**Servo motor, 400 W: product brief**

**Who and why**
- A brand sells servo axes online to small machine builders.
- They need an AC servo motor with position feedback that bolts into existing machines. No holding brake.
- Motors travel by parcel, and buyers lift them by the leads. Each lead must take a 50 N pull.

**Performance**
- 400 W at 3000 rpm: 1.27 N m continuous, 3.82 N m peak, 4500 rpm maximum
- Rotor inertia up to 0.25 × 10⁻⁴ kg m²
- Cogging up to 0.1 N m peak to peak
- Angle error up to 0.2° in a turn
- Shaft loads: 245 N radial, 25 mm ahead of the mounting face, with 74 N axial either way; 15,000 h bearing life at 3000 rpm

**Must fit**
- Face: 60 mm square, pilot 50 h7 and 3 mm high, four M5 screws on a 70 mm circle
- Shaft: 14 h6, ending 30 mm ahead of the face, for a 5 × 5 × 20 key
- Drive: 200 V class, 2.6 A continuous, 8 A peak
- Feedback: 5 V, 2000 pulses a turn plus index, three RS-422 pairs. At power-up the same pairs report the motor's phase position.
- Leads: 0.3 m, with round plugs: M23 with 6 pins for power, 17 pins for signals

**Size and mass**
- Up to 140 mm from mounting face to rear
- Lead exits on one side only, up to 15 mm proud of the body, not counting the leads themselves
- Up to 2.0 kg with leads

**Environment**
- 40 °C room, full torque all day, insulation to IEC 60034-1
- IP55, except where the shaft leaves
- Protective earth to every housing part

**Volume and cost**
- 30,000 a year
- Factory cost up to €70, for a web price near €220

**The maker**
- A small-motor factory with its own metal shop and winding room
- Casting and moulding tools open in one straight line, without slides. Anything across that line is cut afterwards.
- Final assembly is by hand, with one small clean room.

## Design

## What the loads ask

The radial load acts 25 mm ahead of the face. With bearing centres 6.5 and 92 mm behind it, the front bearing carries 245 × 117 / 85.5 = 335 N and the rear one 90 N. The drive's current sets the torque constant: 1.27 / 2.6 = 0.49 N m/A at least, and nearly the same at peak.

## Rotor diameter, core and feedback

Torque grows with rotor diameter squared times length, so length and inertia squeeze the rotor from both sides.

| Choice | Option | Result |
|---|---|---|
| Rotor | 22 mm | needs a 75 mm stack: motor 150 mm long, over the limit |
| | **26 mm** | 54 mm stack, 128.5 mm long, 0.23 × 10⁻⁴ kg m² |
| | 30 mm | 41 mm stack, but about 0.28 × 10⁻⁴ kg m², over the limit |
| Stator core | one piece, needle wound | a 2 mm needle lane takes a third of the copper area, so loss rises by half |
| | twelve loose segments | 1,296 stampings a motor to stack and align |
| | **hinged chain** | 108 stampings, wound open, 0.3 mm between coils |
| Feedback | magnetic chip at the shaft end | typically 0.3° or more in error unless each one is calibrated |
| | **glass disc, optical** | about 0.06° from centring, with nothing to program |
| Frame | deep casting | 1° of draft over 80 mm thins a 2.5 mm wall to 1.1 mm |
| | **extrusion** | no draft, so the wall keeps its thickness along the frame; no casting die |

The cost aim decides for the hinged chain over loose segments, and for the extruded frame.

## Making 1.27 N m from 2.6 A

Twelve teeth face eight poles, with one coil on each tooth. Four coils of 62 turns in series make a phase. With 0.9 T in the gap, and a factor of 0.966 for the angle between the magnet rings, the constant is 248 × 0.866 × 0.966 × 0.9 T × 26.5 mm × 54 mm × 3/√2 = 0.57 N m/A. At 4500 rpm that generates about 154 V between lines, which leaves 46 V under a 200 V supply for the winding's own drop, still to be worked out.

Peak torque sets the stack's length. Saturated teeth cost an estimated tenth, so a 50 mm stack, at 0.52 N m/A, would stop at 0.52 × 8 × 0.9 = 3.74 N m, short of 3.82.

A coil side has 22.7 mm², and 0.59 mm wire fills 75% of it. Each phase holds 33 m of 0.238 mm² copper, or 2.4 Ω. At 2.23 A the hot winding loses about 3 × 2.23² × 2.4 × 1.41 = 50 W. I estimate an 85 K rise, so wire and slot liners are class F. Plain polyester film is only class B, so the liners have aramid paper on both faces. Resin round the coil ends carries heat to the frame. Magnets at 95 °C lose about 9% of their flux, which raises the current to 2.45 A and the loss to 61 W. In proportion the rise becomes 104 K or more, so a heat test must show whether it stays within class F's 105 K or the winding needs class H insulation.

The stack is 0.08 mm larger than the frame's bore. At 95 °C the aluminium outgrows it by 0.045 mm, which leaves 0.035 mm of grip; the tolerances of both diameters must stay within that.

Two neodymium rings, 26 × 20 × 27 mm, sit on a core turned with the shaft. They are set 7.5° apart, half a cogging period. Beads of silicone in a relieved bed let the core warm without loading the brittle rings.

## Shaft and bearings

Bending stress is highest in the shaft's 14.6 mm grinding relief, at the rear edge of the front bearing: 90 N × 81 mm / 306 mm³ = 24 MPa. Times 3 for this notch or the circlip's groove, that is 72 MPa, against at least 250 MPa for C45 in bending fatigue.

The front bearing is a 6202 and locates the rotor. The rear one is a 6000, whose 26 mm outside passes the 27 mm stator bore; a 6001, at 28 mm, would not. So the finished rotor goes in from the front. A wave washer pushes it forward with 133 N/mm × 0.7 mm = 93 N, more than the 74 N thrust. The 19 N to spare covers 0.14 mm, but warm growth takes 0.07 mm and the rear bearing's width tolerance up to 0.12 mm. The rotor could then shift by the front bearing's own end play, so the washer needs a fitted shim.

With thrust pulling outward, the front bearing sees 167 N axially. Its equivalent load is 0.56 × 335 + 1.85 × 167 = 497 N. For a 7.65 kN bearing that gives about 20,000 h at 3000 rpm.

## A 60 mm body with room for M5 heads

The body is a square with four corner reliefs. An 8.5 mm screw head clears them by 0.4 mm. Four long M3 screws clamp bracket, frame and flange together. An M4 clearance hole would leave only 0.8 mm to the frame's bore; M3 leaves 1.3 mm. At 1.5 kN each, friction holds 0.15 × 6 kN × 30 mm = 27 N m against 3.82.

Sealant on the frame's bare ends can insulate them, so a spring pin at each end bonds the frame to flange and bracket. The earth core ends on a bare post of the bracket. The encoder cover earths through its land, clamped on the bracket's deck.

## Reading 2000 lines

At 13.8 mm radius the lines are 43 µm apart. The disc is centred within 0.01 mm under a camera, and its hub adds 0.005 mm: 0.015 / 13.8 rad = 0.06°. Bearing run-out comes on top. A shim sets the 0.5 mm optical gap. Two dowels place the main board, and with it the reader.

The hub's slotted end is reached through the main board. A tubular key turns it to match the winding, and the hub screw is tightened through the key.

## Leads that serve as handles

Each jacket has a crimped hexagonal ferrule in a keyed pocket, so pull and twist stay off the cores. A squeezed rubber sleeve seals the jacket. The power cap's slot is open to its base and moulds without a slide. The encoder cap's slanted socket is drilled afterwards.

Three phase cores are soldered to a ring board on the winding. Nine signal cores end in a latching plug, with a loop that lets the cover stand aside.

## Pieces

| Piece | Material | Process | What it asks of the shape |
|---|---|---|---|
| Flange, bracket, cover, encoder carrier | aluminium A380 | die cast, machined | draft, cored pockets |
| Frame | aluminium 6063-T6 | extruded, bored, milled | constant section |
| Laminations | M400-50A, 0.5 mm | stamped | hinges inside the blank |
| Shaft | steel C45 | turned, milled, ground | run-outs for the wheel |
| Bearing plate | steel DC01, 0.8 mm | stamped | generous bends |
| Insulators, caps, dust ring | PBT-GF30 | moulded | straight opening |
| Slot liners | aramid-faced polyester film, 0.35 mm | drawn, cut to length | constant section |
| Bearing spacer, disc hub | aluminium 6061-T6 | turned; hub also milled | round sections |
| Tie screws | steel 23MnB4 | headed, rolled | shank at rolling diameter |
| Gaskets; sleeves | nitrile | die cut; moulded | flat; chamfered edge |
| Circuit boards | FR4 | etched | flat outlines |

Bearings, magnets, wire, glass disc, photo chip, LED, plugs, warning label and standard screws are bought.

## Assembly and service

1. Stack and open the chain, insulate, wind, roll shut, fit the ring board.
2. Shrink the stator into the frame, solder the phases, pot.
3. Fit flange and bracket; connect earth; close the power cap.
4. Insert the rotor; fit spacer and bearing plate.
5. Build and set the encoder in the clean room.
6. Plug in its lead, fit the cover and stick on the warning label.

Four screws give access to the encoder. The potted winding is not repairable.

## Check against the brief

| Target | Verdict |
|---|---|
| 1.27 N m continuous | estimate 0.57 × 2.6 = 1.48 N m; torque with hot magnets and winding temperature to be tested |
| 3.82 N m peak | estimate, with a tenth lost to saturated teeth, 0.57 × 8 × 0.9 = 4.10 N m cold, but 3.73 N m with magnets at 95 °C: missed, needs a stack of about 56 mm; to be tested |
| 4500 rpm | to be tested with the drive |
| Inertia | met, 0.23 of 0.25 × 10⁻⁴ kg m² |
| Cogging | to be tested; estimate 0.065 N m |
| Angle error | to be tested |
| Shaft loads, 15,000 h | met for fatigue, 20,000 h; grease life when hot to be tested |
| Face, shaft, plugs, lead length | met: 60 mm square, pilot 49.99 × 3 mm, four 5.5 mm holes on 70 mm; shaft 13.995 mm, ending at 30 mm, keyway 5 × 20 mm; M23 with 6 pins, and 17 pins; 0.32 m |
| Feedback signals | disc, reader and cores drawn; line driver and power-up switching aren't in the model yet and must be designed, then tested with the drive |
| 140 mm; 15 mm proud | met, 128.5 and 12.4 mm |
| 2.0 kg | met, 1.8 kg |
| IP55, insulation, earth bonding, 50 N pull | to be tested |
| 30,000 a year | processes chosen for it; capacity for 360,000 coils a year to be worked out |
| €70 | not costed, which must be done before release; served by the extruded frame, one-piece sheets, straight-opening tools and an encoder without programming |

Three more weak spots stay open. The shaft gap is open, so the user must keep liquid away. There is no temperature sensor, so the drive must judge overload from current; the buyer must confirm that it can, or the winding needs a thermistor. The housing may reach 95 °C, close to the encoder plug's 105 °C limit; the heat under the cover must be worked out, and a plug for higher heat chosen if it needs one.

That heat also burns a hand at a touch, which I don't accept: the frame carries a hot-surface label, and the manual must repeat the warning and tell the machine builder to guard the motor against touch.

design.py (build123d, millimetres) builds the pieces and their assembly, and ends with product, the parts list, where each made piece names the folder of its shop programs. Its other words: bodies: what moves as one, the first standing still; joins: how the copies of a body hold; joints: a tree, each at 0 in the pose drawn; cables: drawn only; order: each copy with the way it comes from, and how far; show: about six seconds of the product at work; stands: false if it is held, hung or bolted down; mounted: what a wall, door or bench holds; in_place: wound, tied or threaded where it sits; carries: the load of its use; yearly: how many are made in a year; spec: the ratings, loads, sizes and flows of such a product; drives: what moves each axis; tools: tool points with their payload. Part 1 of 2:

FILE: design.py
"""AC servo motor: 400 W, 3000 rpm, 200 V class, 60 mm flange, incremental encoder, no brake.

Pieces on the motor's axis are built with z along it, from the mounting face (z = 0) to the rear. The leads are on their -x side.
"""

from functools import cache
from math import acos, atan2, cos, degrees, hypot, lcm, radians, sin, tan

from build123d import *


# ---- Section of the body
SQUARE = 60
LOBE_HALF = 20  # half the width of a flat, up to the corner reliefs
RELIEF_R = 5
LOBE_R = 2.5
CORNER_HOLE = (16, 26)  # a hole in each corner of a flat: four tie screws, four cover screws
LEAD_IN = 0.5
SPIGOT_PLAY = 0.03
FRAME_PIN, SPRING_PIN_D, SPRING_PIN_L = (11.5, 27.5), 2, 6  # one in each end of the frame clocks flange and bracket, and bonds the three to earth
SPRING_PIN_HOLE = SPRING_PIN_L / 2 + 0.2

# ---- Stations along the axis
SHAFT_END = -30
FRAME_FRONT = 10.5
FRAME_REAR = 90.5
BRACKET_REAR = 95
MOTOR_LENGTH = 128.5

# ---- Threads and holes
PITCH = {2: 0.4, 2.5: 0.45, 3: 0.5}
CLEAR = {2: 2.4, 2.5: 2.9, 3: 3.4}
DRILL_POINT = 140
GASKET_T = 1.5  # free, from sheet within 0.1
GASKET_GAP = 1.15  # fitted

# ---- Front flange: IEC-style face, pilot 50 h7, four holes for M5 on a 70 mm circle
FLANGE_T = 6
FLANGE_R = 5
FLANGE_EDGE, FLANGE_BACK_EDGE = 0.5, 1
CAST_DRAFT = 2
CORE_DRAFT = 3.5
ROOT_R = 0.5  # in the inside corners of mouldings and castings
MOUNT_PCD = 70
MOUNT_HOLE = 5.5
PILOT_D = 49.99
PILOT_H = 3
PILOT_EDGE = 0.3
RECESS_D = 47.6
PLATE_SEAT, PLATE_NIP = 0.5, 0.4  # the plate's rim stays off the floor with bearing, seat, spacer and plate at their limits, so it always clamps the outer ring
RECESS_FLOOR = PLATE_SEAT + PLATE_NIP
FLANGE_REAR = 13.5
FLANGE_THROAT = 30  # lets the magnets pass
POCKET_R, POCKET_W, POCKET_ARC, POCKET_FLOOR = 22.5, 5.2, 95, 3.5  # three cored pockets
CORNER_CORE_D = 4.6  # cores the corners that have no screw
PLATE_SCREW_R = 21
PLATE_SCREW_L = 6

# ---- Bearings 6202 and 6000: bore, outside, width, inner ring's outside, ball
FRONT_BEARING = (15, 35, 11, 21.4, 6)
REAR_BEARING = (10, 26, 8, 15.1, 4.8)
FRONT_BEARING_Z = 1
REAR_BEARING_Z = 88
SEAT_PLAY = 0.01  # H7
JOURNAL_OVER = 0.005  # k5
WAVE_OD, WAVE_ID, WAVE_T, WAVE_GAP, WAVE_PRELOAD = 25.5, 20, 0.4, 1.5, 0.7  # 133 N/mm: 93 N hold the rotor forward against the rated thrust
CIRCLIP_GROOVE, CIRCLIP_T, CIRCLIP_SLOT = 14.3, 1, 1.1  # DIN 471, 15 mm
CIRCLIP_Z = FRONT_BEARING_Z - CIRCLIP_T  # the groove's front wall, which the clip bears on

# ---- Bearing plate and its spacer
PLATE_D = 47.4
PLATE_T = 0.8
PLATE_BORE = 16
PLATE_BEND = 0.8
PLATE_STEPS = ((14.2, 0.5), (16.6, 2))  # each step: the radius where it starts, and its drop
SPACER_OD, SPACER_ID, SPACER_EDGE = 34.9, 29, 1

# ---- Frame
FRAME_BORE = 55
FRAME_FRONT_BORE = 54  # leaves a shoulder for the stack
WINDOW_Z, WINDOW_L, WINDOW_W = 85.4, 16.8, 6.4  # for the power cores and the earth screw, under their cap
POWER_PAD, POWER_PAD_OVER, POWER_PAD_R = 29.8, 0.5, 2  # milled flat under the power cap: its distance from the axis, its margin and its corners

# ---- Rear bracket
BRACKET_SPIGOT = 2
BRACKET_DECK = 97.5  # top of the raised disc that centres the cover and carries the encoder
DECK_D = 55
BRACKET_WEB = 94.5
TROUGH_R = (16, 25.3)
RIB_W, RIB_TOP = 5, 91.5
BOSS_FRONT = 87
REGISTER_D, REGISTER_TOP = 32, 99.5
SHAFT_HOLE = 11
EARTH_POST_X, EARTH_POST_W, EARTH_POST_END = (15.5, 24.7), 6.6, 82.5  # stands behind the frame's window, through which the lug is screwed on
EARTH_POCKET_D = 3.8  # cores the foot of the post from the deck
EARTH_FACE, EARTH_Y, EARTH_SCREW_L = 24, (WINDOW_L - WINDOW_W) / 2, 6
TIE_SEAT, TIE_COUNTERBORE = 92.3, 5.3

# ---- Tie screws, M3, with a shank at the rolling diameter
TIE_L, TIE_THREAD, TIE_SHANK, TIE_HEAD_D, TIE_HEAD_H, TIE_KEY, TIE_SOCKET = 87, 12, 2.68, 5, 2.5, 2.5, 1.4

# ---- Encoder cover
COVER_FRONT = BRACKET_REAR + GASKET_GAP
COVER_DRAFT, COVER_CORE_DRAFT = 0.9, 1.8
COVER_EDGE = 1.2
COVER_ROOM_D = 52.5  # leaves a land that stops on the bracket's deck and sets the gasket's squeeze
COVER_END_T = 3
COVER_POCKET_W = 5.6
COVER_SEAT, COVER_RECESS_R = 122, 3.6
COVER_SCREW_L = 35
COVER_HOLE = 3.5
COVER_PAD = 29.3  # milled flat under the encoder cap, from the axis
COVER_RIB_X, COVER_RIB_W, COVER_RIB_Z = 22.5, 5, 106  # keep the holes for the encoder cap's screws blind
COVER_WINDOW_Z, COVER_WINDOW_L, COVER_WINDOW_W = 111, 11, 6.5

# ---- Stator: a chain core of 12 teeth, for 8 poles and 0.57 N m/A, insulated to class F
# The stack is opened at its hinges to a straight chain, each tooth is wound in layers, and the chain is rolled shut again.
TEETH, POLES = 12, 8
STACK_FRONT = 20
LAMINATIONS, LAMINATION_T = 108, 0.5
STACK_L = LAMINATIONS * LAMINATION_T
STACK_REAR = STACK_FRONT + STACK_L
SHRINK_FIT = 0.08
STATOR_OD, STATOR_BORE = FRAME_BORE + SHRINK_FIT, 27
TOOTH_W = 4.2  # carries the flux of three times the rated torque
SHOE_X, YOKE_X = 14.4, 24.3  # along a tooth: the underside of its shoe, and the inside of its yoke
SLOT_OPENING = 2.2
SLOT_R = 0.4
HINGE_WEB, HINGE_HOLE = 0.5, 0.6
HINGE_R = STATOR_OD / 2 - HINGE_WEB - HINGE_HOLE / 2
END_NOTCH = 1.1  # deep, where the chain's two ends meet; the winder's jaws take hold there
SEAM_W = 0.02  # the seams in the yoke are sheared and lie shut; drawn with a width
PEG_R, PEG_D, PEG_L = 25.7, 1.3, 1.5
LINER_T, LINER_OVER = 0.35, 0.7
LINER_LIP, LINER_FLAP, FLAP_GAP = 1.6, 1.6, 0.1  # the lip keeps the wire from the shoe's edge, the flap keeps it from the seam
INSULATOR_OD, INSULATOR_ID, INSULATOR_T, INSULATOR_H = 53.2, 27.3, 1.2, 5.6
INSULATOR_HORN_H, INSULATOR_HORN_W, INSULATOR_EDGE = 3.6, 4.8, 0.6
RESIN_GATE = 2  # between neighbouring insulators: leaves the hinge free, and lets the resin through to the frame
PIN_D, PIN_H = 1.2, 0.6  # locate the connection board
TURNS, WIRE_CORE, WIRE_D = 62, 0.55, 0.59  # bare, and over the enamel; they fill 75% of a coil's side; 2.4 ohm a phase
LAYERS = 6  # each lies in the grooves of the one below
COIL_X = (SHOE_X + LINER_T + 0.05, YOKE_X - LINER_T - 0.05)
COIL_GAP = 0.3  # between neighbours, with the chain shut
COIL_BEND = 0.6
TAIL_R, TAIL_ANGLE, TAIL_OVER = 22.7, 7.5, 0.4
RING_BOARD_OD, RING_BOARD_ID, RING_BOARD_T = 54.2, 29, 1.2
RING_BOARD_Z = STACK_REAR + INSULATOR_H
RING_BOARD_TOP = RING_BOARD_Z + RING_BOARD_T
RESIN_TOP = RING_BOARD_TOP + 1.2  # covers the soldered joints
TAIL_HOLE, PHASE_HOLE, PIN_HOLE, PHASE_R = 0.9, 1.2, 1.5, 19
PHASE_TEETH = {"U": 6, "V": 7, "W": 8}  # the tooth where each phase starts

# ---- Shaft: 14 h6, with a DIN 6885 keyway for a 5 x 5 key. No key is fitted.
SHAFT_D = 13.995
SHAFT_SHOULDER = -4.5  # stops a hub clear of the bearing plate
KEYWAY_W, KEYWAY_DEPTH, KEYWAY_L = 5, 3, 20
CENTRE_HOLE = 2
COLLAR_D = 21
MAGNET_OD, MAGNET_ID, GLUE_GAP = 26, 20, 0.1
MAGNET_SKEW = 360 / lcm(TEETH, POLES) / 2  # half a cogging period
MAGNET_LAND, GLUE_BED, GLUE_RAMP = 2, 0.2, 0.8  # dry lands centre each ring; between them it lies on beads of elastic adhesive, which yield as the core warms
NECK_D = 13
STUB_D, STUB_PLAY, STUB_FRONT, STUB_END = 8, 0.01, 100, 108  # ground with the journals
RELIEF_W, RELIEF_DEPTH = 1.3, 0.2  # run-out for the grinding wheel

# ---- Encoder: 2000 lines, index and three commutation tracks
CARRIER_D, CARRIER_T = 51, 3
CARRIER_TOP = BRACKET_DECK + CARRIER_T
CARRIER_SCREW_R, CARRIER_SCREW_L, CARRIER_SWING = 21.5, 8, 12
POST_R, POST_D, POST_DRAFT = 21, 5.4, 1.3
DOWEL_D, DOWEL_L, DOWEL_ANGLES, DOWEL_GRIP, DOWEL_PLAY = 2.5, 6, (30, 143), 0.02, 0.05  # two dowels in posts of their own locate the main board, and with it the reader
MAIN_BOARD_Z, MAIN_BOARD_D, MAIN_BOARD_T, MAIN_BOARD_FLAT, KEY_NOTCH_W = 115, 48, 1.6, 19.5, 7.4
MAIN_BOARD_TOP = MAIN_BOARD_Z + MAIN_BOARD_T
MAIN_BOARD_BORE = 10.5  # passes the tubular key that turns the hub
BOARD_SCREW_HOLE, BOARD_SCREW_L = 2.2, 6
DUST_RING_R, DUST_WALL, DUST_FLOOR, DUST_BORE, MOULD_DRAFT = 18.2, 1.2, 105.5, 14, 1
DUST_TOP = MAIN_BOARD_Z - 0.3
OPTIC_R = 12.4  # the light passes the disc here, on +y
FINE_TRACK, INDEX_TRACK, POLE_TRACKS, TRACK_W = (13.4, 14.2), 12.95, (12.25, 11.55, 10.85), 0.5  # radii, the pole tracks as U, V, W; the slit plate's windows are 0.2 wide on these tracks
LED_D, LED_CAN, LED_LENS, LED_FLANGE_D, LED_FLANGE_T, LED_LEG = 4.7, 3.2, 0.8, 5.4, 0.3, 1.27  # TO-46, with a beam of 4 mm
LED_TUBE_WALL, LED_TUBE_TOP = 1, 109.3
HUB_FRONT, HUB_D, HUB_FLANGE_D, HUB_FLANGE_T, HUB_REAR = 102, 12, 16, 1.5, 114.5
HUB_SCREW_SEAT, HUB_SCREW_L, HUB_COUNTERBORE = 112, 10, 6
HUB_SLOT_W, HUB_SLOT_DEPTH = 2.4, 1.8  # for the two lugs of the tubular key
SHIM_OD, SHIM_ID, SHIM_T = 7.9, 4, 0.5  # DIN 988; picked from 0.2 to 1 thick, by a depth gauge from the posts to the disc
HUB_FLOOR = STUB_END + SHIM_T
DISC_Z, DISC_D, DISC_BORE, DISC_T = 110.2, 30, 10, 1
DISC_PLAY = 0.2  # room to centre the tracks on the hub's bore
OPTIC_GAP = 0.5  # more than the front bearing's end play, the circlip's slack, a shim's step, wobble and a cold start together
SLIT_T, SENSOR_W, SENSOR_T = 0.4, 4, 0.9
SENSOR_BOARD_Z = DISC_Z + DISC_T + OPTIC_GAP + SLIT_T + SENSOR_T
SENSOR_BOARD_T, SENSOR_BOARD_W, SENSOR_BOARD_Y = 1, 17, (5.8, 16.7)
HEADER_X, HEADER_Y, HEADER_PITCH, HEADER_PINS, HEADER_HOLE = 6.5, 10, 1.27, 5, 0.7
LED_PAD_Y, LED_PAD_HOLE = 21.5, 0.7
SOCKET_AT, SOCKET_SIZE, SOCKET_WAYS, SOCKET_PITCH = (-1, -14), (4.05, 14.5, 4.25), 9, 1.25  # JST GH, side entry; the middle of its mouth, which faces +x
PLUG_IN, PLUG_OUT, PLUG_H, PLUG_PLAY = 3, 2.7, 2.4, 0.1
LATCH_W, LATCH_T, LATCH_BARB = 4, 0.4, 0.35

# ---- Leads. A brass ferrule, crimped to a hexagon, bites into each jacket; its flats and ends take twist, pull and push.
POWER_LEAD_D, ENCODER_LEAD_D = 7, 6
CORE_D, SIGNAL_D = 1.5, 0.7  # 0.5 and 0.08 mm2
SLEEVE_WALL, SLEEVE_L, SLEEVE_SQUEEZE = 1, 3, 0.4
FERRULE_WALL, FERRULE_L, FERRULE_BITE, FERRULE_PLAY = 0.9, 3, 0.35, 0.2  # wall over the jacket's diameter, at the flats
LUG_T, LUG_REACH, LUG_H, LUG_BARREL, LUG_ANGLE = 0.8, 4.6, 7, 2.8, 16  # ring terminal for M3, bent 90 degrees
LOCK_WASHER_D, LOCK_WASHER_T = 6, 0.4  # DIN 6798 A

# ---- Lead caps. Own axes: x along the motor, y across, z away from the flat.
CAP_WALL, CAP_SHOULDER = 1.4, 1.1
CAP_LEDGE, CAP_SCREW_L, CAP_RECESS_R = 5.5, 10, 2.3
CAP_FOOT_D = 3.8  # each screw clamps a foot, which sets the gasket's squeeze
POWER_CAP_Z, POWER_CAP_L, POWER_CAP_W, POWER_CAP_H = 74, 21, 21, 11.4
POWER_CAP_EAVES, POWER_CAP_CROWN = 8.5, 9  # height at the sides, width of the top
POWER_CAP_WALL = 1.8
POWER_ROOM_END = WINDOW_Z + WINDOW_W / 2 - POWER_CAP_Z  # the sealed room and its gasket lie wholly on the frame; only the cap's tail reaches over the bracket
POWER_CAP_SCREWS = ((4.1, 8), (18.75, -8))
POWER_CAP_REST = (18.75, 8)  # a third foot
POWER_LEAD_H = 4.9
POWER_FERRULE_X = SLEEVE_L + 2 * CAP_SHOULDER
ENCODER_CAP_Z, ENCODER_CAP_L, ENCODER_CAP_W, ENCODER_CAP_H = 102, 17, 19, 9.6
ENCODER_CAP_WAIST, ENCODER_CAP_TAIL = 11, 11  # where it starts to narrow, and the width of its tail
ENCODER_CAP_SCREWS = ((7, -7.5), (7, 7.5))
ENCODER_CAP_CORES, CAP_CORE_D = ((2.5, 6.9), (11.4, 6.4)), 2.4
ENCODER_LEAD_AT, ENCODER_LEAD_LEAN = (4.8, 6.6), 30

# ---- Round connectors: outside, length, contacts
POWER_CONNECTOR = (26, 56, 6)
ENCODER_CONNECTOR = (31, 54, 17)

# ---- Warning label, on a flat of the frame
LABEL_R, LABEL_CORNER_R, LABEL_T = 14, 1.5, 0.1


# ======== Shared sketches and features

def polar(r, angle):
    return r * cos(radians(angle)), r * sin(radians(angle))


def quartered(x, y):
    return [(x, y), (-y, x), (-x, -y), (y, -x)]


COVER_SCREWS = quartered(*CORNER_HOLE)
TIE_SCREWS = quartered(*CORNER_HOLE[::-1])
MOUNT_HOLES = [polar(MOUNT_PCD / 2, 45 + 90 * k) for k in range(4)]
PLATE_SCREWS = [polar(PLATE_SCREW_R, 60 + 120 * k) for k in range(3)]
CARRIER_ANGLES = (60, 180, 300)
CARRIER_SCREWS = [polar(CARRIER_SCREW_R, a) for a in CARRIER_ANGLES]
POSTS = [polar(POST_R, 120 * k) for k in range(3)]
DOWELS = [polar(POST_R, a) for a in DOWEL_ANGLES]
TOOTH_PITCH = 360 / TEETH
PEGS = [polar(PEG_R, k * TOOTH_PITCH) for k in range(TEETH)]
SEAM_ANGLES = [(k + 0.5) * TOOTH_PITCH for k in range(TEETH)]  # the chain ends at the first; the others are hinged
TAILS = [[polar(TAIL_R, k * TOOTH_PITCH + side * TAIL_ANGLE) for side in (1, -1)] for k in range(TEETH)]
PHASE_PADS = {phase: polar(PHASE_R, k * TOOTH_PITCH + TAIL_ANGLE) for phase, k in PHASE_TEETH.items()}
HEADER_HOLES = [[(side * HEADER_X, HEADER_Y + (k - (HEADER_PINS - 1) / 2) * HEADER_PITCH) for k in range(HEADER_PINS)] for side in (-1, 1)]
LED_PADS = [(side * LED_LEG, LED_PAD_Y) for side in (-1, 1)]
POWER_CAP_PLANE = Plane((-POWER_PAD - GASKET_GAP, 0, POWER_CAP_Z), x_dir=(0, 0, 1), z_dir=(-1, 0, 0))
ENCODER_CAP_PLANE = Plane((-COVER_PAD - GASKET_GAP, 0, ENCODER_CAP_Z), x_dir=(0, 0, 1), z_dir=(-1, 0, 0))
POWER_CAP_TAPS = [(y, POWER_CAP_Z + x) for x, y in POWER_CAP_SCREWS]
ENCODER_CAP_TAPS = [(y, ENCODER_CAP_Z + x) for x, y in ENCODER_CAP_SCREWS]
POWER_EXIT = Plane((0, 0, POWER_LEAD_H), x_dir=(0, 1, 0), z_dir=(1, 0, 0))  # z runs into the cap
ENCODER_EXIT = Plane((ENCODER_LEAD_AT[0], 0, ENCODER_LEAD_AT[1]), x_dir=(0, 1, 0), z_dir=(sin(radians(ENCODER_LEAD_LEAN)), 0, -cos(radians(ENCODER_LEAD_LEAN))))
ON_BASE = (Align.CENTER, Align.CENTER, Align.MIN)
HANGING = (Align.CENTER, Align.CENTER, Align.MAX)

# Tapped holes: thread size, depth of the thread, depth of the drill
PLATE_TAP = (2, 6.2, 7.2)
TIE_TAP = (3, 6.2, 7.2)
EARTH_TAP = (3, 5.6, 6.6)
CAP_TAP = (2, 4.2, 5)
HUB_TAP = (3, 7, 8.5)
POST_TAP = (2, 5.4, 6.4)
DOWEL_HOLE = (2.3, DOWEL_L - MAIN_BOARD_T, 5.4)  # the drill, depth of the reamer, depth of the drill


def level(z):
    return Plane.XY.offset(z)


def lead_side(x, y, z):
    """A plane on the side of the leads, facing outward, with its x along the motor."""
    return Plane((-x, y, z), x_dir=(0, 0, 1), z_dir=(-1, 0, 0))


def half_section(*points):
    """Radius and z of each corner, for a revolve about z. A third number rounds that corner."""
    with BuildSketch(Plane.XZ) as section:
        Polygon(*[point[:2] for point in points], align=None)
        for r, z, rounding in [point for point in points if len(point) == 3]:
            fillet(section.vertices().sort_by_distance((r, z, 0))[0], rounding)
    return section.sketch


def body_outline(z):
    """The square with its four corner reliefs, which leave room for the mounting screws."""
    relief = 2 * (SQUARE / 2 - LOBE_HALF)
    with BuildSketch(level(z)) as outline:
        Rectangle(SQUARE, SQUARE)
        with GridLocations(SQUARE, SQUARE, 2, 2):
            RectangleRounded(relief, relief, RELIEF_R, mode=Mode.SUBTRACT)
        fillet([v for v in outline.vertices() if max(abs(v.X), abs(v.Y)) > SQUARE / 2 - 0.01], LOBE_R)
    return outline.sketch


def blind_hole(d, depth, drill, drilled):
    """A hole that goes down from z = 0, is tapped or reamed to d over depth, and ends in the drill's point."""
    step = [(d / 2, -depth), (drill / 2, -depth)] if d > drill else []
    point = drill / 2 / tan(radians(DRILL_POINT / 2))
    with BuildPart() as hole:
        revolve(half_section((0, 0), (d / 2, 0), *step, (drill / 2, -drilled), (0, -drilled - point)), Axis.Z)
    return hole.part


def tapped_hole(d, thread, drilled):
    return blind_hole(d, thread, d - PITCH[d], drilled)


def spring_pin_hole():
    return blind_hole(SPRING_PIN_D, SPRING_PIN_HOLE, SPRING_PIN_D, SPRING_PIN_HOLE)


def drafted(sketch, amount, draft):
    """The sketch drawn along z by amount, narrowing as it goes."""
    with BuildPart() as prism:
        for face in sketch.faces():
            face = face if face.normal_at().Z * amount > 0 else -face
            extrude(face, amount=abs(amount), taper=draft)
    return prism.part


# ======== Housing

FLANGE_PARTING = FLANGE_T - FLANGE_BACK_EDGE


def flange_body(front=0, rear=FRAME_FRONT):
    """Square plate and neck, drafted both ways from the parting line."""
    with BuildSketch(level(FLANGE_PARTING)) as square:
        RectangleRounded(SQUARE, SQUARE, FLANGE_R)
    with BuildPart() as body:
        add(drafted(square.sketch, front - FLANGE_PARTING, CAST_DRAFT))
        chamfer(body.edges().group_by(Axis.Z)[0], FLANGE_EDGE - front)
        add(drafted(square.sketch, FLANGE_BACK_EDGE, 30))
        add(drafted(body_outline(FLANGE_PARTING), rear - FLANGE_PARTING, CAST_DRAFT))
    return body.part


def flange_pockets():
    """Three cored pockets round the bearing seat, whose ribs take the plate's screws, and one in each idle corner."""
    with BuildSketch(level(FLANGE_REAR)) as slot:
        SlotArc(CenterArc((0, 0), POCKET_R, -POCKET_ARC / 2, POCKET_ARC, mode=Mode.PRIVATE), POCKET_W)
    with BuildSketch(level(FLANGE_REAR)) as corners:
        with Locations(*COVER_SCREWS):
            Circle(CORNER_CORE_D / 2)
    pocket, cores = (drafted(plan.sketch, POCKET_FLOOR - FLANGE_REAR, CORE_DRAFT) for plan in (slot, corners))
    with BuildPart() as pockets:
        with PolarLocations(0, 3):
            add(pocket)
        add(cores)
        fillet(pockets.edges().group_by(Axis.Z)[0], 0.8)
    return pockets.part


def make_front_flange():
    seat, pilot, recess = (FRONT_BEARING[1] + SEAT_PLAY) / 2, PILOT_D / 2, RECESS_D / 2
    spigot, shoulder = (FRAME_FRONT_BORE - SPIGOT_PLAY) / 2, FRONT_BEARING_Z + FRONT_BEARING[2]
    plate_tap, tie_tap, pin_hole = tapped_hole(*PLATE_TAP), tapped_hole(*TIE_TAP), spring_pin_hole()
    with BuildPart() as flange:
        add(flange_body())
        revolve(half_section((0, -PILOT_H), (pilot - PILOT_EDGE, -PILOT_H), (pilot, PILOT_EDGE - PILOT_H), (pilot, FRAME_FRONT), (spigot, FRAME_FRONT),
                             (spigot, FLANGE_REAR - LEAD_IN), (spigot - LEAD_IN, FLANGE_REAR), (0, FLANGE_REAR)), Axis.Z)
        revolve(half_section((0, -PILOT_H), (recess + PILOT_EDGE, -PILOT_H), (recess, PILOT_EDGE - PILOT_H), (recess, RECESS_FLOOR), (seat + PILOT_EDGE, RECESS_FLOOR),
                             (seat, RECESS_FLOOR + PILOT_EDGE), (seat, shoulder), (FLANGE_THROAT / 2, shoulder), (FLANGE_THROAT / 2, FLANGE_REAR), (0, FLANGE_REAR)), Axis.Z, mode=Mode.SUBTRACT)
        add(flange_pockets(), mode=Mode.SUBTRACT)
        with Locations(*[Plane((x, y, 0), z_dir=(0, 0, -1)) for x, y in MOUNT_HOLES]):
            CounterSinkHole(MOUNT_HOLE / 2, MOUNT_HOLE / 2 + PILOT_EDGE, FLANGE_T, 90)
        with Locations(*[Plane((x, y, RECESS_FLOOR), z_dir=(0, 0, -1)) for x, y in PLATE_SCREWS]):
            add(plate_tap, mode=Mode.SUBTRACT)
        with Locations(*[(x, y, FRAME_FRONT) for x, y in TIE_SCREWS]):
            add(tie_tap, mode=Mode.SUBTRACT)
        with Locations((*FRAME_PIN, FRAME_FRONT)):
            add(pin_hole, mode=Mode.SUBTRACT)
    return flange.part


def plate_line(lift, start, end):
    """The plate's profile from radius start to end: its underside (lift 0) or its face (lift PLATE_T). The rim lies on z = 0."""
    crest, root = PLATE_BEND + lift, PLATE_BEND + PLATE_T - lift
    z = sum(drop for _, drop in PLATE_STEPS) + lift
    with BuildLine() as line:
        at = (start, z)
        for r, drop in PLATE_STEPS:
            turn = acos(1 - drop / (crest + root))
            middle = (r + crest * sin(turn), z - crest * (1 - cos(turn)))
            Line(at, (r, z))
            RadiusArc((r, z), middle, crest)
            z -= drop
            at = (r + (crest + root) * sin(turn), z)
            RadiusArc(middle, at, -root)
        Line(at, (end, z))
    return line.line


def make_bearing_plate():
    under, face = (plate_line(lift, PLATE_BORE / 2, PLATE_D / 2) for lift in (0, PLATE_T))
    crown = sum(drop for _, drop in PLATE_STEPS)
    with BuildPart() as plate:
        with BuildSketch(Plane.XZ):
            with BuildLine():
                add([*under.edges(), *face.edges()])
                Line((PLATE_BORE / 2, crown), (PLATE_BORE / 2, crown + PLATE_T))
                Line((PLATE_D / 2, 0), (PLATE_D / 2, PLATE_T))
            make_face()
        revolve(axis=Axis.Z)
        with Locations(*PLATE_SCREWS):
            Hole(CLEAR[2] / 2)
    return plate.part


SPACER_T = FRONT_BEARING_Z - PLATE_SEAT + PLATE_STEPS[-1][1]


def make_bearing_spacer():
    """Passes the plate's clamp to the outer ring, and so leaves room for the circlip."""
    outer, inner = SPACER_OD / 2, SPACER_ID / 2
    with BuildPart() as spacer:
        revolve(half_section((inner, 0), (outer, 0), (outer, SPACER_T - SPACER_EDGE), (outer - SPACER_EDGE, SPACER_T), (inner, SPACER_T)), Axis.Z)
    return spacer.part


def make_frame():
    front, rear, pin_hole = FRAME_FRONT_BORE / 2, FRAME_BORE / 2, spring_pin_hole()
    with BuildPart() as frame:
        extrude(body_outline(FRAME_FRONT), amount=FRAME_REAR - FRAME_FRONT, dir=(0, 0, 1))
        revolve(half_section((0, FRAME_FRONT), (front + LEAD_IN, FRAME_FRONT), (front, FRAME_FRONT + LEAD_IN), (front, STACK_FRONT), (rear, STACK_FRONT),
                             (rear, FRAME_REAR - LEAD_IN), (rear + LEAD_IN, FRAME_REAR), (0, FRAME_REAR)), Axis.Z, mode=Mode.SUBTRACT)
        with Locations(*[(x, y, FRAME_REAR) for x, y in TIE_SCREWS + COVER_SCREWS]):
            Hole(CLEAR[3] / 2)
        with Locations(Plane((*FRAME_PIN, FRAME_FRONT), z_dir=(0, 0, -1)), Plane((*FRAME_PIN, FRAME_REAR))):
            add(pin_hole, mode=Mode.SUBTRACT)
        with BuildSketch(lead_side(POWER_PAD, 0, POWER_CAP_Z + POWER_CAP_L / 2)):
            RectangleRounded(POWER_CAP_L + 2 * POWER_PAD_OVER, POWER_CAP_W + 2 * POWER_PAD_OVER, POWER_PAD_R)
        extrude(amount=1, mode=Mode.SUBTRACT)
        with BuildSketch(lead_side(SQUARE / 2, 0, WINDOW_Z)):
            SlotOverall(WINDOW_L, WINDOW_W, rotation=90)
        extrude(amount=-SQUARE / 4, mode=Mode.SUBTRACT)
        with Locations(lead_side(SQUARE / 2, *POWER_CAP_TAPS[0])):
            Hole(2 / 2, SQUARE / 4)
    return frame.part


BRACKET_NOSE = FRAME_REAR - BRACKET_SPIGOT
WAVE_FLOOR = REAR_BEARING_Z + REAR_BEARING[2] + WAVE_GAP


def bracket_trough():
    """The cored ring between bearing boss and rim, less six ribs, the foot of the earth post and a pad for the cap's screw."""
    inner, outer = TROUGH_R
    lean = (BRACKET_WEB - BOSS_FRONT) * tan(radians(CORE_DRAFT))
    with BuildSketch(level(BRACKET_WEB)) as ribs:
        with PolarLocations((inner + outer) / 2, 6):
            Rectangle(outer - inner + 4, RIB_W)
    with BuildSketch(level(BRACKET_WEB)) as pad:
        with Locations((-outer, POWER_CAP_TAPS[1][0])):
            RectangleRounded(6, RIB_W, 1.5)
    with BuildSketch(level(BRACKET_NOSE)) as foot:
        with Locations((-(inner + outer) / 2, EARTH_Y)):
            Rectangle(outer - inner + 6, EARTH_POST_W)
    with BuildPart() as trough:
        revolve(half_section((inner, BOSS_FRONT), (outer, BOSS_FRONT), (outer - lean, BRACKET_WEB), (inner + lean, BRACKET_WEB)), Axis.Z)
        fillet(trough.edges().filter_by(GeomType.CIRCLE).group_by(Axis.Z)[-1], 1)
        add(drafted(ribs.sketch, RIB_TOP - BRACKET_WEB, CORE_DRAFT), mode=Mode.SUBTRACT)
        add(drafted(pad.sketch, FRAME_REAR - BRACKET_WEB, CORE_DRAFT), mode=Mode.SUBTRACT)
        add(drafted(foot.sketch, BRACKET_WEB - BRACKET_NOSE, -CORE_DRAFT), mode=Mode.SUBTRACT)
    return trough.part


def earth_post():
    with BuildSketch(level(BRACKET_NOSE)) as plan:
        with Locations((-sum(EARTH_POST_X) / 2, EARTH_Y)):
            RectangleRounded(EARTH_POST_X[1] - EARTH_POST_X[0], EARTH_POST_W, 0.8)
    return drafted(plan.sketch, EARTH_POST_END - BRACKET_NOSE, CAST_DRAFT)


def earth_post_pocket():
    with BuildSketch(level(REGISTER_TOP)) as plan:
        with Locations((-sum(TROUGH_R) / 2, EARTH_Y)):
            Circle(EARTH_POCKET_D / 2)
    return drafted(plan.sketch, RIB_TOP - REGISTER_TOP, CORE_DRAFT)


def make_rear_bracket():
    spigot, deck, register = (FRAME_BORE - SPIGOT_PLAY) / 2, (DECK_D - GLUE_GAP) / 2, (REGISTER_D - SPIGOT_PLAY) / 2
    seat, nose, boss = (REAR_BEARING[1] + SEAT_PLAY) / 2, BRACKET_NOSE, sum(TROUGH_R) / 2
    earth_tap, cap_tap = tapped_hole(*EARTH_TAP), tapped_hole(*CAP_TAP)
    with BuildPart() as bracket:
        add(drafted(body_outline(BRACKET_REAR), FRAME_REAR - BRACKET_REAR, CAST_DRAFT))
        revolve(half_section((0, BOSS_FRONT), (boss, BOSS_FRONT), (boss, nose), (spigot - LEAD_IN, nose), (spigot, nose + LEAD_IN), (spigot, BRACKET_REAR), (deck, BRACKET_REAR),
                             (deck, BRACKET_DECK - LEAD_IN), (deck - LEAD_IN, BRACKET_DECK), (register, BRACKET_DECK), (register, REGISTER_TOP - LEAD_IN),
                             (register - LEAD_IN, REGISTER_TOP), (0, REGISTER_TOP)), Axis.Z)
        add(bracket_trough(), mode=Mode.SUBTRACT)
        add(earth_post())
        add(earth_post_pocket(), mode=Mode.SUBTRACT)
        for face, end in ((POWER_PAD, BRACKET_REAR), (EARTH_FACE, nose)):
            with Locations((-face, 0, end)):
                Box(SQUARE / 4, SQUARE, SQUARE / 4, align=(Align.MAX, Align.CENTER, Align.MAX), mode=Mode.SUBTRACT)
        revolve(half_section((0, BOSS_FRONT), (seat + LEAD_IN, BOSS_FRONT), (seat, BOSS_FRONT + LEAD_IN), (seat, WAVE_FLOOR), (SHAFT_HOLE / 2, WAVE_FLOOR),
                             (SHAFT_HOLE / 2, REGISTER_TOP), (0, REGISTER_TOP)), Axis.Z, mode=Mode.SUBTRACT)
        with Locations(*[(x, y, BRACKET_REAR) for x, y in TIE_SCREWS]):
            CounterBoreHole(CLEAR[3] / 2, TIE_COUNTERBORE / 2, BRACKET_REAR - TIE_SEAT)
        with Locations(*[(x, y, BRACKET_REAR) for x, y in COVER_SCREWS]):
            Hole(3 / 2)
        with Locations((*FRAME_PIN, BRACKET_REAR)):
            Hole(SPRING_PIN_D / 2)
        with Locations(*[(x, y, BRACKET_DECK) for x, y in CARRIER_SCREWS]):
            Hole(2.5 / 2)
        with Locations(lead_side(EARTH_FACE, EARTH_Y, WINDOW_Z)):
            add(earth_tap, mode=Mode.SUBTRACT)
        with Locations(lead_side(POWER_PAD, *POWER_CAP_TAPS[1])):
            add(cap_tap, mode=Mode.SUBTRACT)
    return bracket.part


def make_spring_pin():
    """ISO 8752, as it lies in its holes."""
    with BuildPart() as pin:
        add(ring(SPRING_PIN_D, 0.6 * SPRING_PIN_D, SPRING_PIN_L, 0.2))
        Box(SPRING_PIN_D, 0.2, SPRING_PIN_L, align=(Align.MIN, Align.CENTER, Align.MIN), mode=Mode.SUBTRACT)
    return pin.part


def make_tie_screw():
    tip, head, shank = PITCH[3] * 0.6, TIE_HEAD_D / 2, TIE_SHANK / 2
    with BuildPart() as screw:
        revolve(half_section((0, -TIE_L), (shank - tip / 2, -TIE_L), (1.5, tip - TIE_L), (1.5, TIE_THREAD - TIE_L), (shank, TIE_THREAD - TIE_L), (shank, 0),
                             (head, 0), (head, TIE_HEAD_H - tip), (head - tip, TIE_HEAD_H), (0, TIE_HEAD_H)), Axis.Z)
        with BuildSketch(level(TIE_HEAD_H)):
            RegularPolygon(TIE_KEY / 2, 6, major_radius=False)
        extrude(amount=-TIE_SOCKET, mode=Mode.SUBTRACT)
    return screw.part


def make_cover_gasket():
    with BuildPart() as gasket:
        extrude(body_outline(0), amount=GASKET_T, dir=(0, 0, 1))
        Hole(DECK_D / 2)
        with Locations(*COVER_SCREWS):
            Hole(CLEAR[3] / 2)
    return gasket.part


def cover_room(front=COVER_FRONT):
    """The room for the encoder, with a pocket in each corner that has no screw, a swelling under each screw's recess and a rib behind each screw of the cap."""
    ceiling = MOTOR_LENGTH - COVER_END_T
    with BuildSketch(level(COVER_FRONT)) as mouth:
        Circle(COVER_ROOM_D / 2)
        for x, y in TIE_SCREWS:
            with Locations((0.88 * x, 0.88 * y)):
                SlotCenterToCenter(0.14 * hypot(x, y), COVER_POCKET_W, rotation=degrees(atan2(y, x)))
        fillet([v for v in mouth.vertices() if abs(hypot(v.X, v.Y) - COVER_ROOM_D / 2) < 0.01 and abs(v.Y) > 1], 1.5)
    with BuildSketch(level(ceiling)) as swellings:
        with Locations(*COVER_SCREWS):
            Circle(COVER_RECESS_R + COVER_END_T)
    with BuildSketch(level(ceiling)) as ribs:
        with Locations(*[(-COVER_RIB_X, y) for y, _ in ENCODER_CAP_TAPS]):
            RectangleRounded(6, COVER_RIB_W, 1.5, align=(Align.MAX, Align.CENTER))
    with BuildPart() as room:
        add(drafted(mouth.sketch, ceiling - COVER_FRONT, COVER_CORE_DRAFT))
        fillet(room.edges().group_by(Axis.Z)[-1], 1)
        add(drafted(swellings.sketch, COVER_SEAT - MOTOR_LENGTH, CORE_DRAFT), mode=Mode.SUBTRACT)
        add(drafted(ribs.sketch, COVER_RIB_Z - ceiling, COVER_CORE_DRAFT), mode=Mode.SUBTRACT)
        if front < COVER_FRONT:
            add(drafted(mouth.sketch, front - COVER_FRONT, -COVER_CORE_DRAFT))
    return room.part


def cover_shell():
    """The cover as cast, with a recess for a screw head in one corner of each flat."""
    with BuildSketch(level(COVER_SEAT)) as recesses:
        for k in range(4):
            with Locations(Rot(0, 0, 90 * k) * Pos(CORNER_HOLE[0] - COVER_RECESS_R, CORNER_HOLE[1] - COVER_RECESS_R)):
                RectangleRounded(SQUARE / 4, SQUARE / 4, COVER_RECESS_R, align=(Align.MIN, Align.MIN))
    with BuildPart() as shell:
        add(drafted(body_outline(COVER_FRONT), MOTOR_LENGTH - COVER_FRONT, COVER_DRAFT))
        fillet(shell.edges().group_by(Axis.Z)[-1], COVER_EDGE)
        add(drafted(recesses.sketch, MOTOR_LENGTH - COVER_SEAT + 1, -CAST_DRAFT), mode=Mode.SUBTRACT)
        add(cover_room(), mode=Mode.SUBTRACT)
    return shell.part


def make_encoder_cover():
    bore, cap_tap = DECK_D / 2, tapped_hole(*CAP_TAP)
    with BuildPart() as cover:
        add(cover_shell())
        revolve(half_section((0, COVER_FRONT), (bore + PILOT_EDGE, COVER_FRONT), (bore, COVER_FRONT + PILOT_EDGE), (bore, BRACKET_DECK), (0, BRACKET_DECK)), Axis.Z, mode=Mode.SUBTRACT)
        with Locations(*[(x, y, COVER_SEAT) for x, y in COVER_SCREWS]):
            Cylinder(COVER_HOLE / 2, COVER_SEAT - COVER_FRONT, align=HANGING, mode=Mode.SUBTRACT)
        with BuildSketch(lead_side(COVER_PAD, 0, ENCODER_CAP_Z + ENCODER_CAP_L / 2)):
            RectangleRounded(ENCODER_CAP_L + 3, ENCODER_CAP_W + 3, 3.5)
        extrude(amount=1, mode=Mode.SUBTRACT)
        with BuildSketch(lead_side(COVER_PAD, 0, COVER_WINDOW_Z)):
            SlotOverall(COVER_WINDOW_L, COVER_WINDOW_W)
        extrude(amount=-SQUARE / 6, mode=Mode.SUBTRACT)
        with Locations(*[lead_side(COVER_PAD, y, z) for y, z in ENCODER_CAP_TAPS]):
            add(cap_tap, mode=Mode.SUBTRACT)
    return cover.part


# ======== Stator

def slot_corners():
    """One side of a slot, whose middle is the x axis: where the shoe ends, where the tooth meets shoe and yoke, and where the seam starts."""
    c, s = cos(radians(TOOTH_PITCH / 2)), sin(radians(TOOTH_PITCH / 2))
    from_tooth = lambda x, y: (x * c + y * s, x * s - y * c)
    return from_tooth(SHOE_X, (SHOE_X * s - SLOT_OPENING / 2) / c), from_tooth(SHOE_X, TOOTH_W / 2), from_tooth(YOKE_X, TOOTH_W / 2), (YOKE_X / c, 0)


def slots():
    *corners, seam = slot_corners()
    side = [(STATOR_BORE / 2 - 1, SLOT_OPENING / 2), *corners]
    with BuildSketch() as slot:
        Polygon(*[(x, -y) for x, y in side], seam, *side[::-1], align=None)
        fillet([v for v in slot.vertices() if abs(v.Y) > SLOT_OPENING / 2 + 0.1], SLOT_R)
    with BuildSketch() as pattern:
        with PolarLocations(0, TEETH, TOOTH_PITCH / 2):
            add(slot.sketch)
    return pattern.sketch


def make_lamination():
    """Twelve teeth, each with its share of the yoke, on eleven hinge webs."""
    with BuildPart() as lamination:
        with BuildSketch():
            Circle(STATOR_OD / 2)
            Circle(STATOR_BORE / 2, mode=Mode.SUBTRACT)
            add(slots(), mode=Mode.SUBTRACT)
            with Locations(*PEGS):
                Circle(PEG_D / 2, mode=Mode.SUBTRACT)
            with Locations(*[polar(HINGE_R, a) for a in SEAM_ANGLES[1:]]):
                Circle(HINGE_HOLE / 2, mode=Mode.SUBTRACT)
            with Locations(polar(STATOR_OD / 2, SEAM_ANGLES[0])):
                SlotOverall(2 * END_NOTCH, HINGE_HOLE, rotation=SEAM_ANGLES[0], mode=Mode.SUBTRACT)
            with PolarLocations(HINGE_R, TEETH, SEAM_ANGLES[0]):
                Rectangle(HINGE_R - YOKE_X, SEAM_W, align=(Align.MAX, Align.CENTER), mode=Mode.SUBTRACT)
        extrude(amount=LAMINATION_T)
    return lamination.part


def liner_path():
    """The corners of the liner's outer face: the flap's end, its fold at the seam, along yoke and tooth, and the lip's end."""
    tip, knee, bottom, seam = slot_corners()
    lip = tuple(Vector(knee) + (Vector(tip) - Vector(knee)).normalized() * LINER_LIP)[:2]
    fold = seam[0] - FLAP_GAP / 2 * tan(radians(TOOTH_PITCH / 2))
    return [(fold - LINER_FLAP, FLAP_GAP / 2), (fold, FLAP_GAP / 2), bottom, knee, lip]


def make_slot_liner():
    """Lines one side of one tooth, so the chain opens freely; turned end for end, it lines the other. The flap lies back for winding, and is then folded over the coil."""
    corners = liner_path()
    with BuildPart() as liner:
        with BuildSketch():
            with BuildLine():
                outer = FilletPolyline(*corners, radius=SLOT_R)
                inner = outer.wire().offset_2d(LINER_T, side=Side.LEFT, closed=False)
                add(inner)
                for end in (corners[0], corners[-1]):
                    Line(end, inner.vertices().sort_by_distance(end)[0])
            make_face()
        extrude(amount=STACK_L / 2 + LINER_OVER, both=True)
    return liner.part


@cache
def make_end_insulator():
    """Covers one end of the tooth on +x: a rounded saddle, between a horn and an outer wall. It lies on z = 0."""
    with BuildSketch() as sector:
        Circle(INSULATOR_OD / 2)
        Circle(INSULATOR_ID / 2, mode=Mode.SUBTRACT)
        Polygon((0, 0), polar(INSULATOR_OD, -TOOTH_PITCH / 2), polar(INSULATOR_OD, TOOTH_PITCH / 2), align=None, mode=Mode.INTERSECT)
        with PolarLocations(0, 2, -TOOTH_PITCH / 2, 2 * TOOTH_PITCH):
            Rectangle(2 * INSULATOR_OD, RESIN_GATE, mode=Mode.SUBTRACT)
    with BuildSketch(level(INSULATOR_T)) as horn:
        Rectangle(SHOE_X + LINER_T, INSULATOR_HORN_W, align=(Align.MIN, Align.CENTER))
        Circle(INSULATOR_ID / 2, mode=Mode.SUBTRACT)
    with BuildSketch(level(INSULATOR_T)) as wall:
        add(sector.sketch)
        Rectangle(2 * YOKE_X, 2 * YOKE_X, mode=Mode.SUBTRACT)
    with BuildPart() as insulator:
        with BuildSketch():
            add(sector.sketch)
            add(slots(), mode=Mode.SUBTRACT)
        extrude(amount=INSULATOR_T)
        with BuildSketch(Plane.YZ.offset(COIL_X[0])):
            with Locations((0, INSULATOR_T)):
                Rectangle(TOOTH_W + 0.2, 2 * INSULATOR_EDGE)
                RectangleRounded(TOOTH_W, 2 * INSULATOR_T, INSULATOR_EDGE, align=(Align.CENTER, Align.MAX), mode=Mode.SUBTRACT)
        extrude(amount=COIL_X[1] - COIL_X[0], mode=Mode.SUBTRACT)
        add(drafted(horn.sketch, INSULATOR_HORN_H - INSULATOR_T, MOULD_DRAFT))
        add(drafted(wall.sketch, INSULATOR_H - INSULATOR_T, MOULD_DRAFT))
        with Locations(PEGS[0]):
            Cone(PEG_D / 2 - 0.1, PEG_D / 2 - 0.03, PEG_L, align=HANGING)
        with Locations((*PEGS[0], INSULATOR_H)):
            Cone(PIN_D / 2, PIN_D / 2 - 0.1, PIN_H, align=ON_BASE)
    return insulator.part


def coil_body():
    """The turns round the tooth on +x, which widen with the slot up to the last layer, and their two ends. z = 0 is the middle of the stack."""
    half_pitch = radians(TOOTH_PITCH / 2)
    build = COIL_X[0] * tan(half_pitch) - COIL_GAP / 2 / cos(half_pitch) - TOOTH_W / 2 - LINER_T
    widening = (WIRE_D * (1 + (LAYERS - 1) * cos(radians(30))) - build) / tan(half_pitch)
    with BuildPart() as body:
        with BuildSketch(Plane.YZ.offset(COIL_X[0])):
            RectangleRounded(TOOTH_W + 2 * (LINER_T + build), STACK_L + 2 * (INSULATOR_T + build), COIL_BEND + build)
        extrude(amount=widening, taper=-TOOTH_PITCH / 2)
        extrude(body.faces().sort_by(Axis.X)[-1], amount=COIL_X[1] - COIL_X[0] - widening)
        with Locations(*[(x, y, STACK_L / 2 + INSULATOR_T + 1) for x, y in TAILS[0]]):
            Cylinder(WIRE_D / 2, INSULATOR_H - INSULATOR_T - 1 + RING_BOARD_T + TAIL_OVER, align=ON_BASE)
    return body.part


def make_coil():
    with BuildPart() as coil:
        add(coil_body())
        with BuildSketch(Plane.YZ):
            RectangleRounded(TOOTH_W + 2 * LINER_T, STACK_L + 2 * INSULATOR_T, COIL_BEND)
        extrude(amount=YOKE_X, mode=Mode.SUBTRACT)
    return coil.part


STACK_MIDDLE = STACK_FRONT + STACK_L / 2
COIL_PLACES = [Pos(0, 0, STACK_MIDDLE) * Rot(0, 0, k * TOOTH_PITCH) for k in range(TEETH)]
INSULATOR_PLACES = [place * Rot(flip, 0, 0) * Pos(0, 0, STACK_L / 2) for flip in (180, 0) for place in COIL_PLACES]


def make_potting():
    """Resin round both ends of the winding and over the connection board, out to the frame. What seeps into the finer gaps is left out."""
    bore, coil, board = INSULATOR_ID / 2 - 0.1, coil_body(), ring(RING_BOARD_OD, RING_BOARD_ID, RING_BOARD_T)
    front, rear, skirt = STACK_FRONT - INSULATOR_T, STACK_REAR + INSULATOR_T, INSULATOR_OD / 2 + 0.05
    with BuildPart() as resin:
        for outside, stack, floor, top in ((FRAME_FRONT_BORE / 2, STACK_FRONT, front, STACK_FRONT - INSULATOR_H - PIN_H), (FRAME_BORE / 2, STACK_REAR, rear, RESIN_TOP)):
            revolve(half_section((bore, top), (outside, top), (outside, stack), (skirt, stack), (skirt, floor), (bore, floor)), Axis.Z)
        with BuildSketch(level(front)):
            with PolarLocations(INSULATOR_ID / 2, TEETH, TOOTH_PITCH / 2):
                Rectangle(YOKE_X - LINER_FLAP - INSULATOR_ID / 2, COIL_GAP - 0.1, align=(Align.MIN, Align.CENTER))
        extrude(amount=rear - front)
        add(Pos(0, 0, RING_BOARD_Z) * board, mode=Mode.SUBTRACT)
        add([place * coil for place in COIL_PLACES], mode=Mode.SUBTRACT)
        add([place * make_end_insulator() for place in INSULATOR_PLACES], mode=Mode.SUBTRACT)
        with Locations(*[(x, y, RESIN_TOP) for x, y in PHASE_PADS.values()]):
            Hole(CORE_D / 2, RESIN_TOP - RING_BOARD_TOP)
        with Locations(lead_side(POWER_PAD, *POWER_CAP_TAPS[0])):
            Hole(2 / 2, CAP_SCREW_L - CAP_LEDGE - GASKET_GAP + 0.5)
    return resin.part


def make_connection_board():
    with BuildPart() as board:
        with BuildSketch():
            Circle(RING_BOARD_OD / 2)
            Circle(RING_BOARD_ID / 2, mode=Mode.SUBTRACT)
            for places, d in ((sum(TAILS, []), TAIL_HOLE), (PHASE_PADS.values(), PHASE_HOLE), (PEGS, PIN_HOLE)):
                with Locations(*places):
                    Circle(d / 2, mode=Mode.SUBTRACT)
        extrude(amount=RING_BOARD_T)
    return board.part


# ======== Rotor

def magnet_seat():
    """Radius and z along the core, from the collar: a land under each end of each ring, and a bed for the adhesive between them."""
    land, corners = (MAGNET_ID - GLUE_GAP) / 2, []
    for start in (STACK_FRONT, STACK_MIDDLE):
        front, rear = start + MAGNET_LAND, start + STACK_L / 2 - MAGNET_LAND
        corners += [(land, front), (land - GLUE_BED, front + GLUE_RAMP), (land - GLUE_BED, rear - GLUE_RAMP), (land, rear)]
    return [(land, STACK_FRONT), *corners, (land, STACK_REAR - LEAD_IN)]

def make_shaft():
    """The magnets' steel core is turned with the shaft."""
    end, front, rear = SHAFT_D / 2, (FRONT_BEARING[0] + JOURNAL_OVER) / 2, (REAR_BEARING[0] + JOURNAL_OVER) / 2
    core, stub, shoulder = (MAGNET_ID - GLUE_GAP) / 2, (STUB_D - STUB_PLAY / 2) / 2, FRONT_BEARING_Z + FRONT_BEARING[2]
    hub_tap = tapped_hole(*HUB_TAP)
    with BuildPart() as shaft:
        revolve(half_section((0, SHAFT_END + CENTRE_HOLE / 2 / tan(radians(30))), (CENTRE_HOLE / 2, SHAFT_END), (end - LEAD_IN, SHAFT_END), (end, SHAFT_END + LEAD_IN), (end, SHAFT_SHOULDER),
                             (front, SHAFT_SHOULDER + LEAD_IN), (front, shoulder), (COLLAR_D / 2, shoulder), (COLLAR_D / 2, STACK_FRONT),
                             *magnet_seat(), (core - LEAD_IN, STACK_REAR), (NECK_D / 2, STACK_REAR), (NECK_D / 2, REAR_BEARING_Z),
                             (rear, REAR_BEARING_Z), (rear, STUB_FRONT - LEAD_IN), (rear - LEAD_IN, STUB_FRONT), (stub, STUB_FRONT), (stub, STUB_END - PILOT_EDGE),
                             (stub - PILOT_EDGE, STUB_END), (0, STUB_END)), Axis.Z)
        for root, z, width in ((CIRCLIP_GROOVE / 2, CIRCLIP_Z, CIRCLIP_SLOT), (front - RELIEF_DEPTH, shoulder, -RELIEF_W), (rear - RELIEF_DEPTH, REAR_BEARING_Z, RELIEF_W),
                               (stub - RELIEF_DEPTH, STUB_FRONT, RELIEF_W)):
            revolve(half_section((root, z), (root + 1, z), (root + 1, z + width), (root, z + width)), Axis.Z, mode=Mode.SUBTRACT)
        with BuildSketch(lead_side(end - KEYWAY_DEPTH, 0, SHAFT_END)):
            SlotOverall(2 * KEYWAY_L, KEYWAY_W)
        extrude(amount=KEYWAY_DEPTH + 1, mode=Mode.SUBTRACT)
        with Locations((0, 0, STUB_END)):
            add(hub_tap, mode=Mode.SUBTRACT)
            CounterSinkHole(3 / 2, 2, 1, 60)
    return shaft.part


def ring(outside, bore, height, edge=0):
    with BuildPart() as part:
        Cylinder(outside / 2, height, align=ON_BASE)
        if edge:
            chamfer(part.edges().filter_by(GeomType.CIRCLE), edge)
        Hole(bore / 2)
    return part.part


def make_ring_magnet():
    return ring(MAGNET_OD, MAGNET_ID, STACK_L / 2, PILOT_EDGE)


def inner_ring(bore, outside, width, shoulder, ball):
    with BuildPart() as race:
        add(ring(shoulder, bore, width))
        with Locations((0, 0, width / 2)):
            Torus((bore + outside) / 4, ball / 2 + 0.02, mode=Mode.SUBTRACT)
    return race.part


def outer_ring(bore, outside, width, shoulder, ball):
    """With its two shields, and the balls and their cage as one ring."""
    land = bore + outside - shoulder
    shield = ring(land + 0.2, shoulder + 0.5, 0.4)
    with BuildPart() as race:
        add(ring(outside, land, width, 0.3))
        with Locations((0, 0, 0.3), (0, 0, width - 0.7)):
            add(shield)
        with Locations((0, 0, width / 2)):
            Torus((bore + outside) / 4, ball / 2)
    return race.part


def make_front_inner_ring():
    return inner_ring(*FRONT_BEARING)


def make_front_outer_ring():
    return outer_ring(*FRONT_BEARING)


def make_rear_inner_ring():
    return inner_ring(*REAR_BEARING)


def make_rear_outer_ring():
    return outer_ring(*REAR_BEARING)


def make_circlip():
    with BuildPart() as clip:
        with BuildSketch():
            with Locations((-0.5, 0)):
                Circle(CIRCLIP_GROOVE / 2 + 1.7)
            with Locations((8.8, 2.3), (8.8, -2.3)):
                RectangleRounded(3.6, 3.4, 1.2)
                Circle(1.7 / 2, mode=Mode.SUBTRACT)
            Circle(CIRCLIP_GROOVE / 2, mode=Mode.SUBTRACT)
            Rectangle(12, 1.4, align=(Align.MIN, Align.CENTER), mode=Mode.SUBTRACT)
        extrude(amount=CIRCLIP_T)
    return clip.part


def make_wave_washer():
    """Three waves, drawn higher than their gap by the preload."""
    swing = (WAVE_GAP + WAVE_PRELOAD - WAVE_T) / 2
    rims = [Edge.make_spline([Vector(*polar(d / 2, a), swing * (1 + cos(radians(3 * a)))) for a in range(0, 360, 10)], periodic=True) for d in (WAVE_OD, WAVE_ID)]
    with BuildPart() as washer:
        add(Solid.extrude(Face.make_surface_from_curves(*rims), (0, 0, WAVE_T)))
    return washer.part


# ======== Encoder

def carrier_posts(top=MAIN_BOARD_Z):
    with BuildSketch(level(CARRIER_TOP)) as feet:
        with Locations(*POSTS, *DOWELS):
            Circle(POST_D / 2)
    return drafted(feet.sketch, top - CARRIER_TOP, POST_DRAFT)


def carrier_slots(foot=BRACKET_DECK):
    """The carrier turns in these for the last degrees, once the hub is set to the winding."""
    with BuildSketch(level(CARRIER_TOP)) as arcs:
        for angle in CARRIER_ANGLES:
            SlotArc(CenterArc((0, 0), CARRIER_SCREW_R, angle - CARRIER_SWING / 2, CARRIER_SWING, mode=Mode.PRIVATE), CLEAR[2.5] + 0.4)
    return drafted(arcs.sketch, foot - CARRIER_TOP, CORE_DRAFT)


def make_encoder_carrier():
    rim, bore = CARRIER_D / 2, REGISTER_D / 2
    post_tap, dowel_hole = tapped_hole(*POST_TAP), blind_hole(DOWEL_D - DOWEL_GRIP, DOWEL_HOLE[1], DOWEL_HOLE[0], DOWEL_HOLE[2])
    with BuildPart() as carrier:
        revolve(half_section((bore + LEAD_IN, BRACKET_DECK), (rim, BRACKET_DECK), (rim - CARRIER_T * tan(radians(CORE_DRAFT)), CARRIER_TOP), (bore, CARRIER_TOP), (bore, BRACKET_DECK + LEAD_IN)), Axis.Z)
        add(carrier_posts())
        add(carrier_slots(), mode=Mode.SUBTRACT)
        with Locations(*[(x, y, MAIN_BOARD_Z) for x, y in POSTS]):
            add(post_tap, mode=Mode.SUBTRACT)
        with Locations(*[(x, y, MAIN_BOARD_Z) for x, y in DOWELS]):
            add(dowel_hole, mode=Mode.SUBTRACT)
    return carrier.part


def make_board_dowel():
    with BuildPart() as dowel:
        Cylinder(DOWEL_D / 2, DOWEL_L, align=ON_BASE)
        chamfer(dowel.edges().filter_by(GeomType.CIRCLE), DOWEL_D / 10)
    return dowel.part


def make_dust_ring():
    """Shields the disc between its floor and the main board, and holds the LED. The posts centre it, and a fork round one of them clocks it."""
    slope, floor = tan(radians(MOULD_DRAFT)), DUST_FLOOR + DUST_WALL
    outer, inner = DUST_RING_R, DUST_RING_R - DUST_WALL
    below, above = (DUST_FLOOR - CARRIER_TOP) * slope, (DUST_TOP - floor) * slope
    with BuildSketch(level(CARRIER_TOP)) as notch:
        with Locations((0, outer)):
            Rectangle(4 * LED_LEG, 4 * DUST_WALL)
    with BuildPart() as dust_ring:
        revolve(half_section((DUST_BORE / 2, DUST_FLOOR), (inner, DUST_FLOOR, ROOT_R), (inner + below, CARRIER_TOP), (outer - below, CARRIER_TOP), (outer, DUST_FLOOR), (outer, floor),
                             (outer - above, DUST_TOP), (inner + above, DUST_TOP), (inner, floor, ROOT_R), (DUST_BORE / 2, floor)), Axis.Z)
        add(drafted(notch.sketch, DUST_FLOOR - CARRIER_TOP, MOULD_DRAFT), mode=Mode.SUBTRACT)
        with BuildSketch(level(DUST_FLOOR)):
            with Locations((POST_R - 2, 0)):
                RectangleRounded(5, POST_D + 2.6, 0.6)
            Circle(inner, mode=Mode.SUBTRACT)
            with Locations((POST_R + 2, 0)):
                SlotCenterToCenter(4, POST_D - 0.1, mode=Mode.SUBTRACT)
        extrude(amount=DUST_WALL)
        with Locations((0, OPTIC_R, floor)):
            Cone(LED_D / 2 + LED_TUBE_WALL + 0.1, LED_D / 2 + LED_TUBE_WALL, LED_TUBE_TOP - floor, align=ON_BASE)
        with Locations((0, OPTIC_R, DUST_FLOOR)):
            Cone(LED_D / 2 + 0.03, LED_D / 2 + 0.08, LED_TUBE_TOP - DUST_FLOOR, align=ON_BASE, mode=Mode.SUBTRACT)
    return dust_ring.part


def make_led():
    """A point source in a metal can, behind a glass lens that makes its beam parallel. Its flange lies on z = 0."""
    r, rim = LED_D / 2, LED_FLANGE_T + LED_CAN
    with BuildPart() as led:
        with BuildSketch(Plane.XZ):
            with BuildLine():
                Polyline((0, rim + LED_LENS), (0, 0), (LED_FLANGE_D / 2, 0), (LED_FLANGE_D / 2, LED_FLANGE_T), (r, LED_FLANGE_T), (r, rim), (r - 0.3, rim))
                TangentArc((0, rim + LED_LENS), (r - 0.3, rim), tangent=(1, 0))
            make_face()
        revolve(axis=Axis.Z)
        with Locations((-LED_LEG, 0), (LED_LEG, 0)):
            Cylinder(0.45 / 2, 4, align=HANGING)
    return led.part
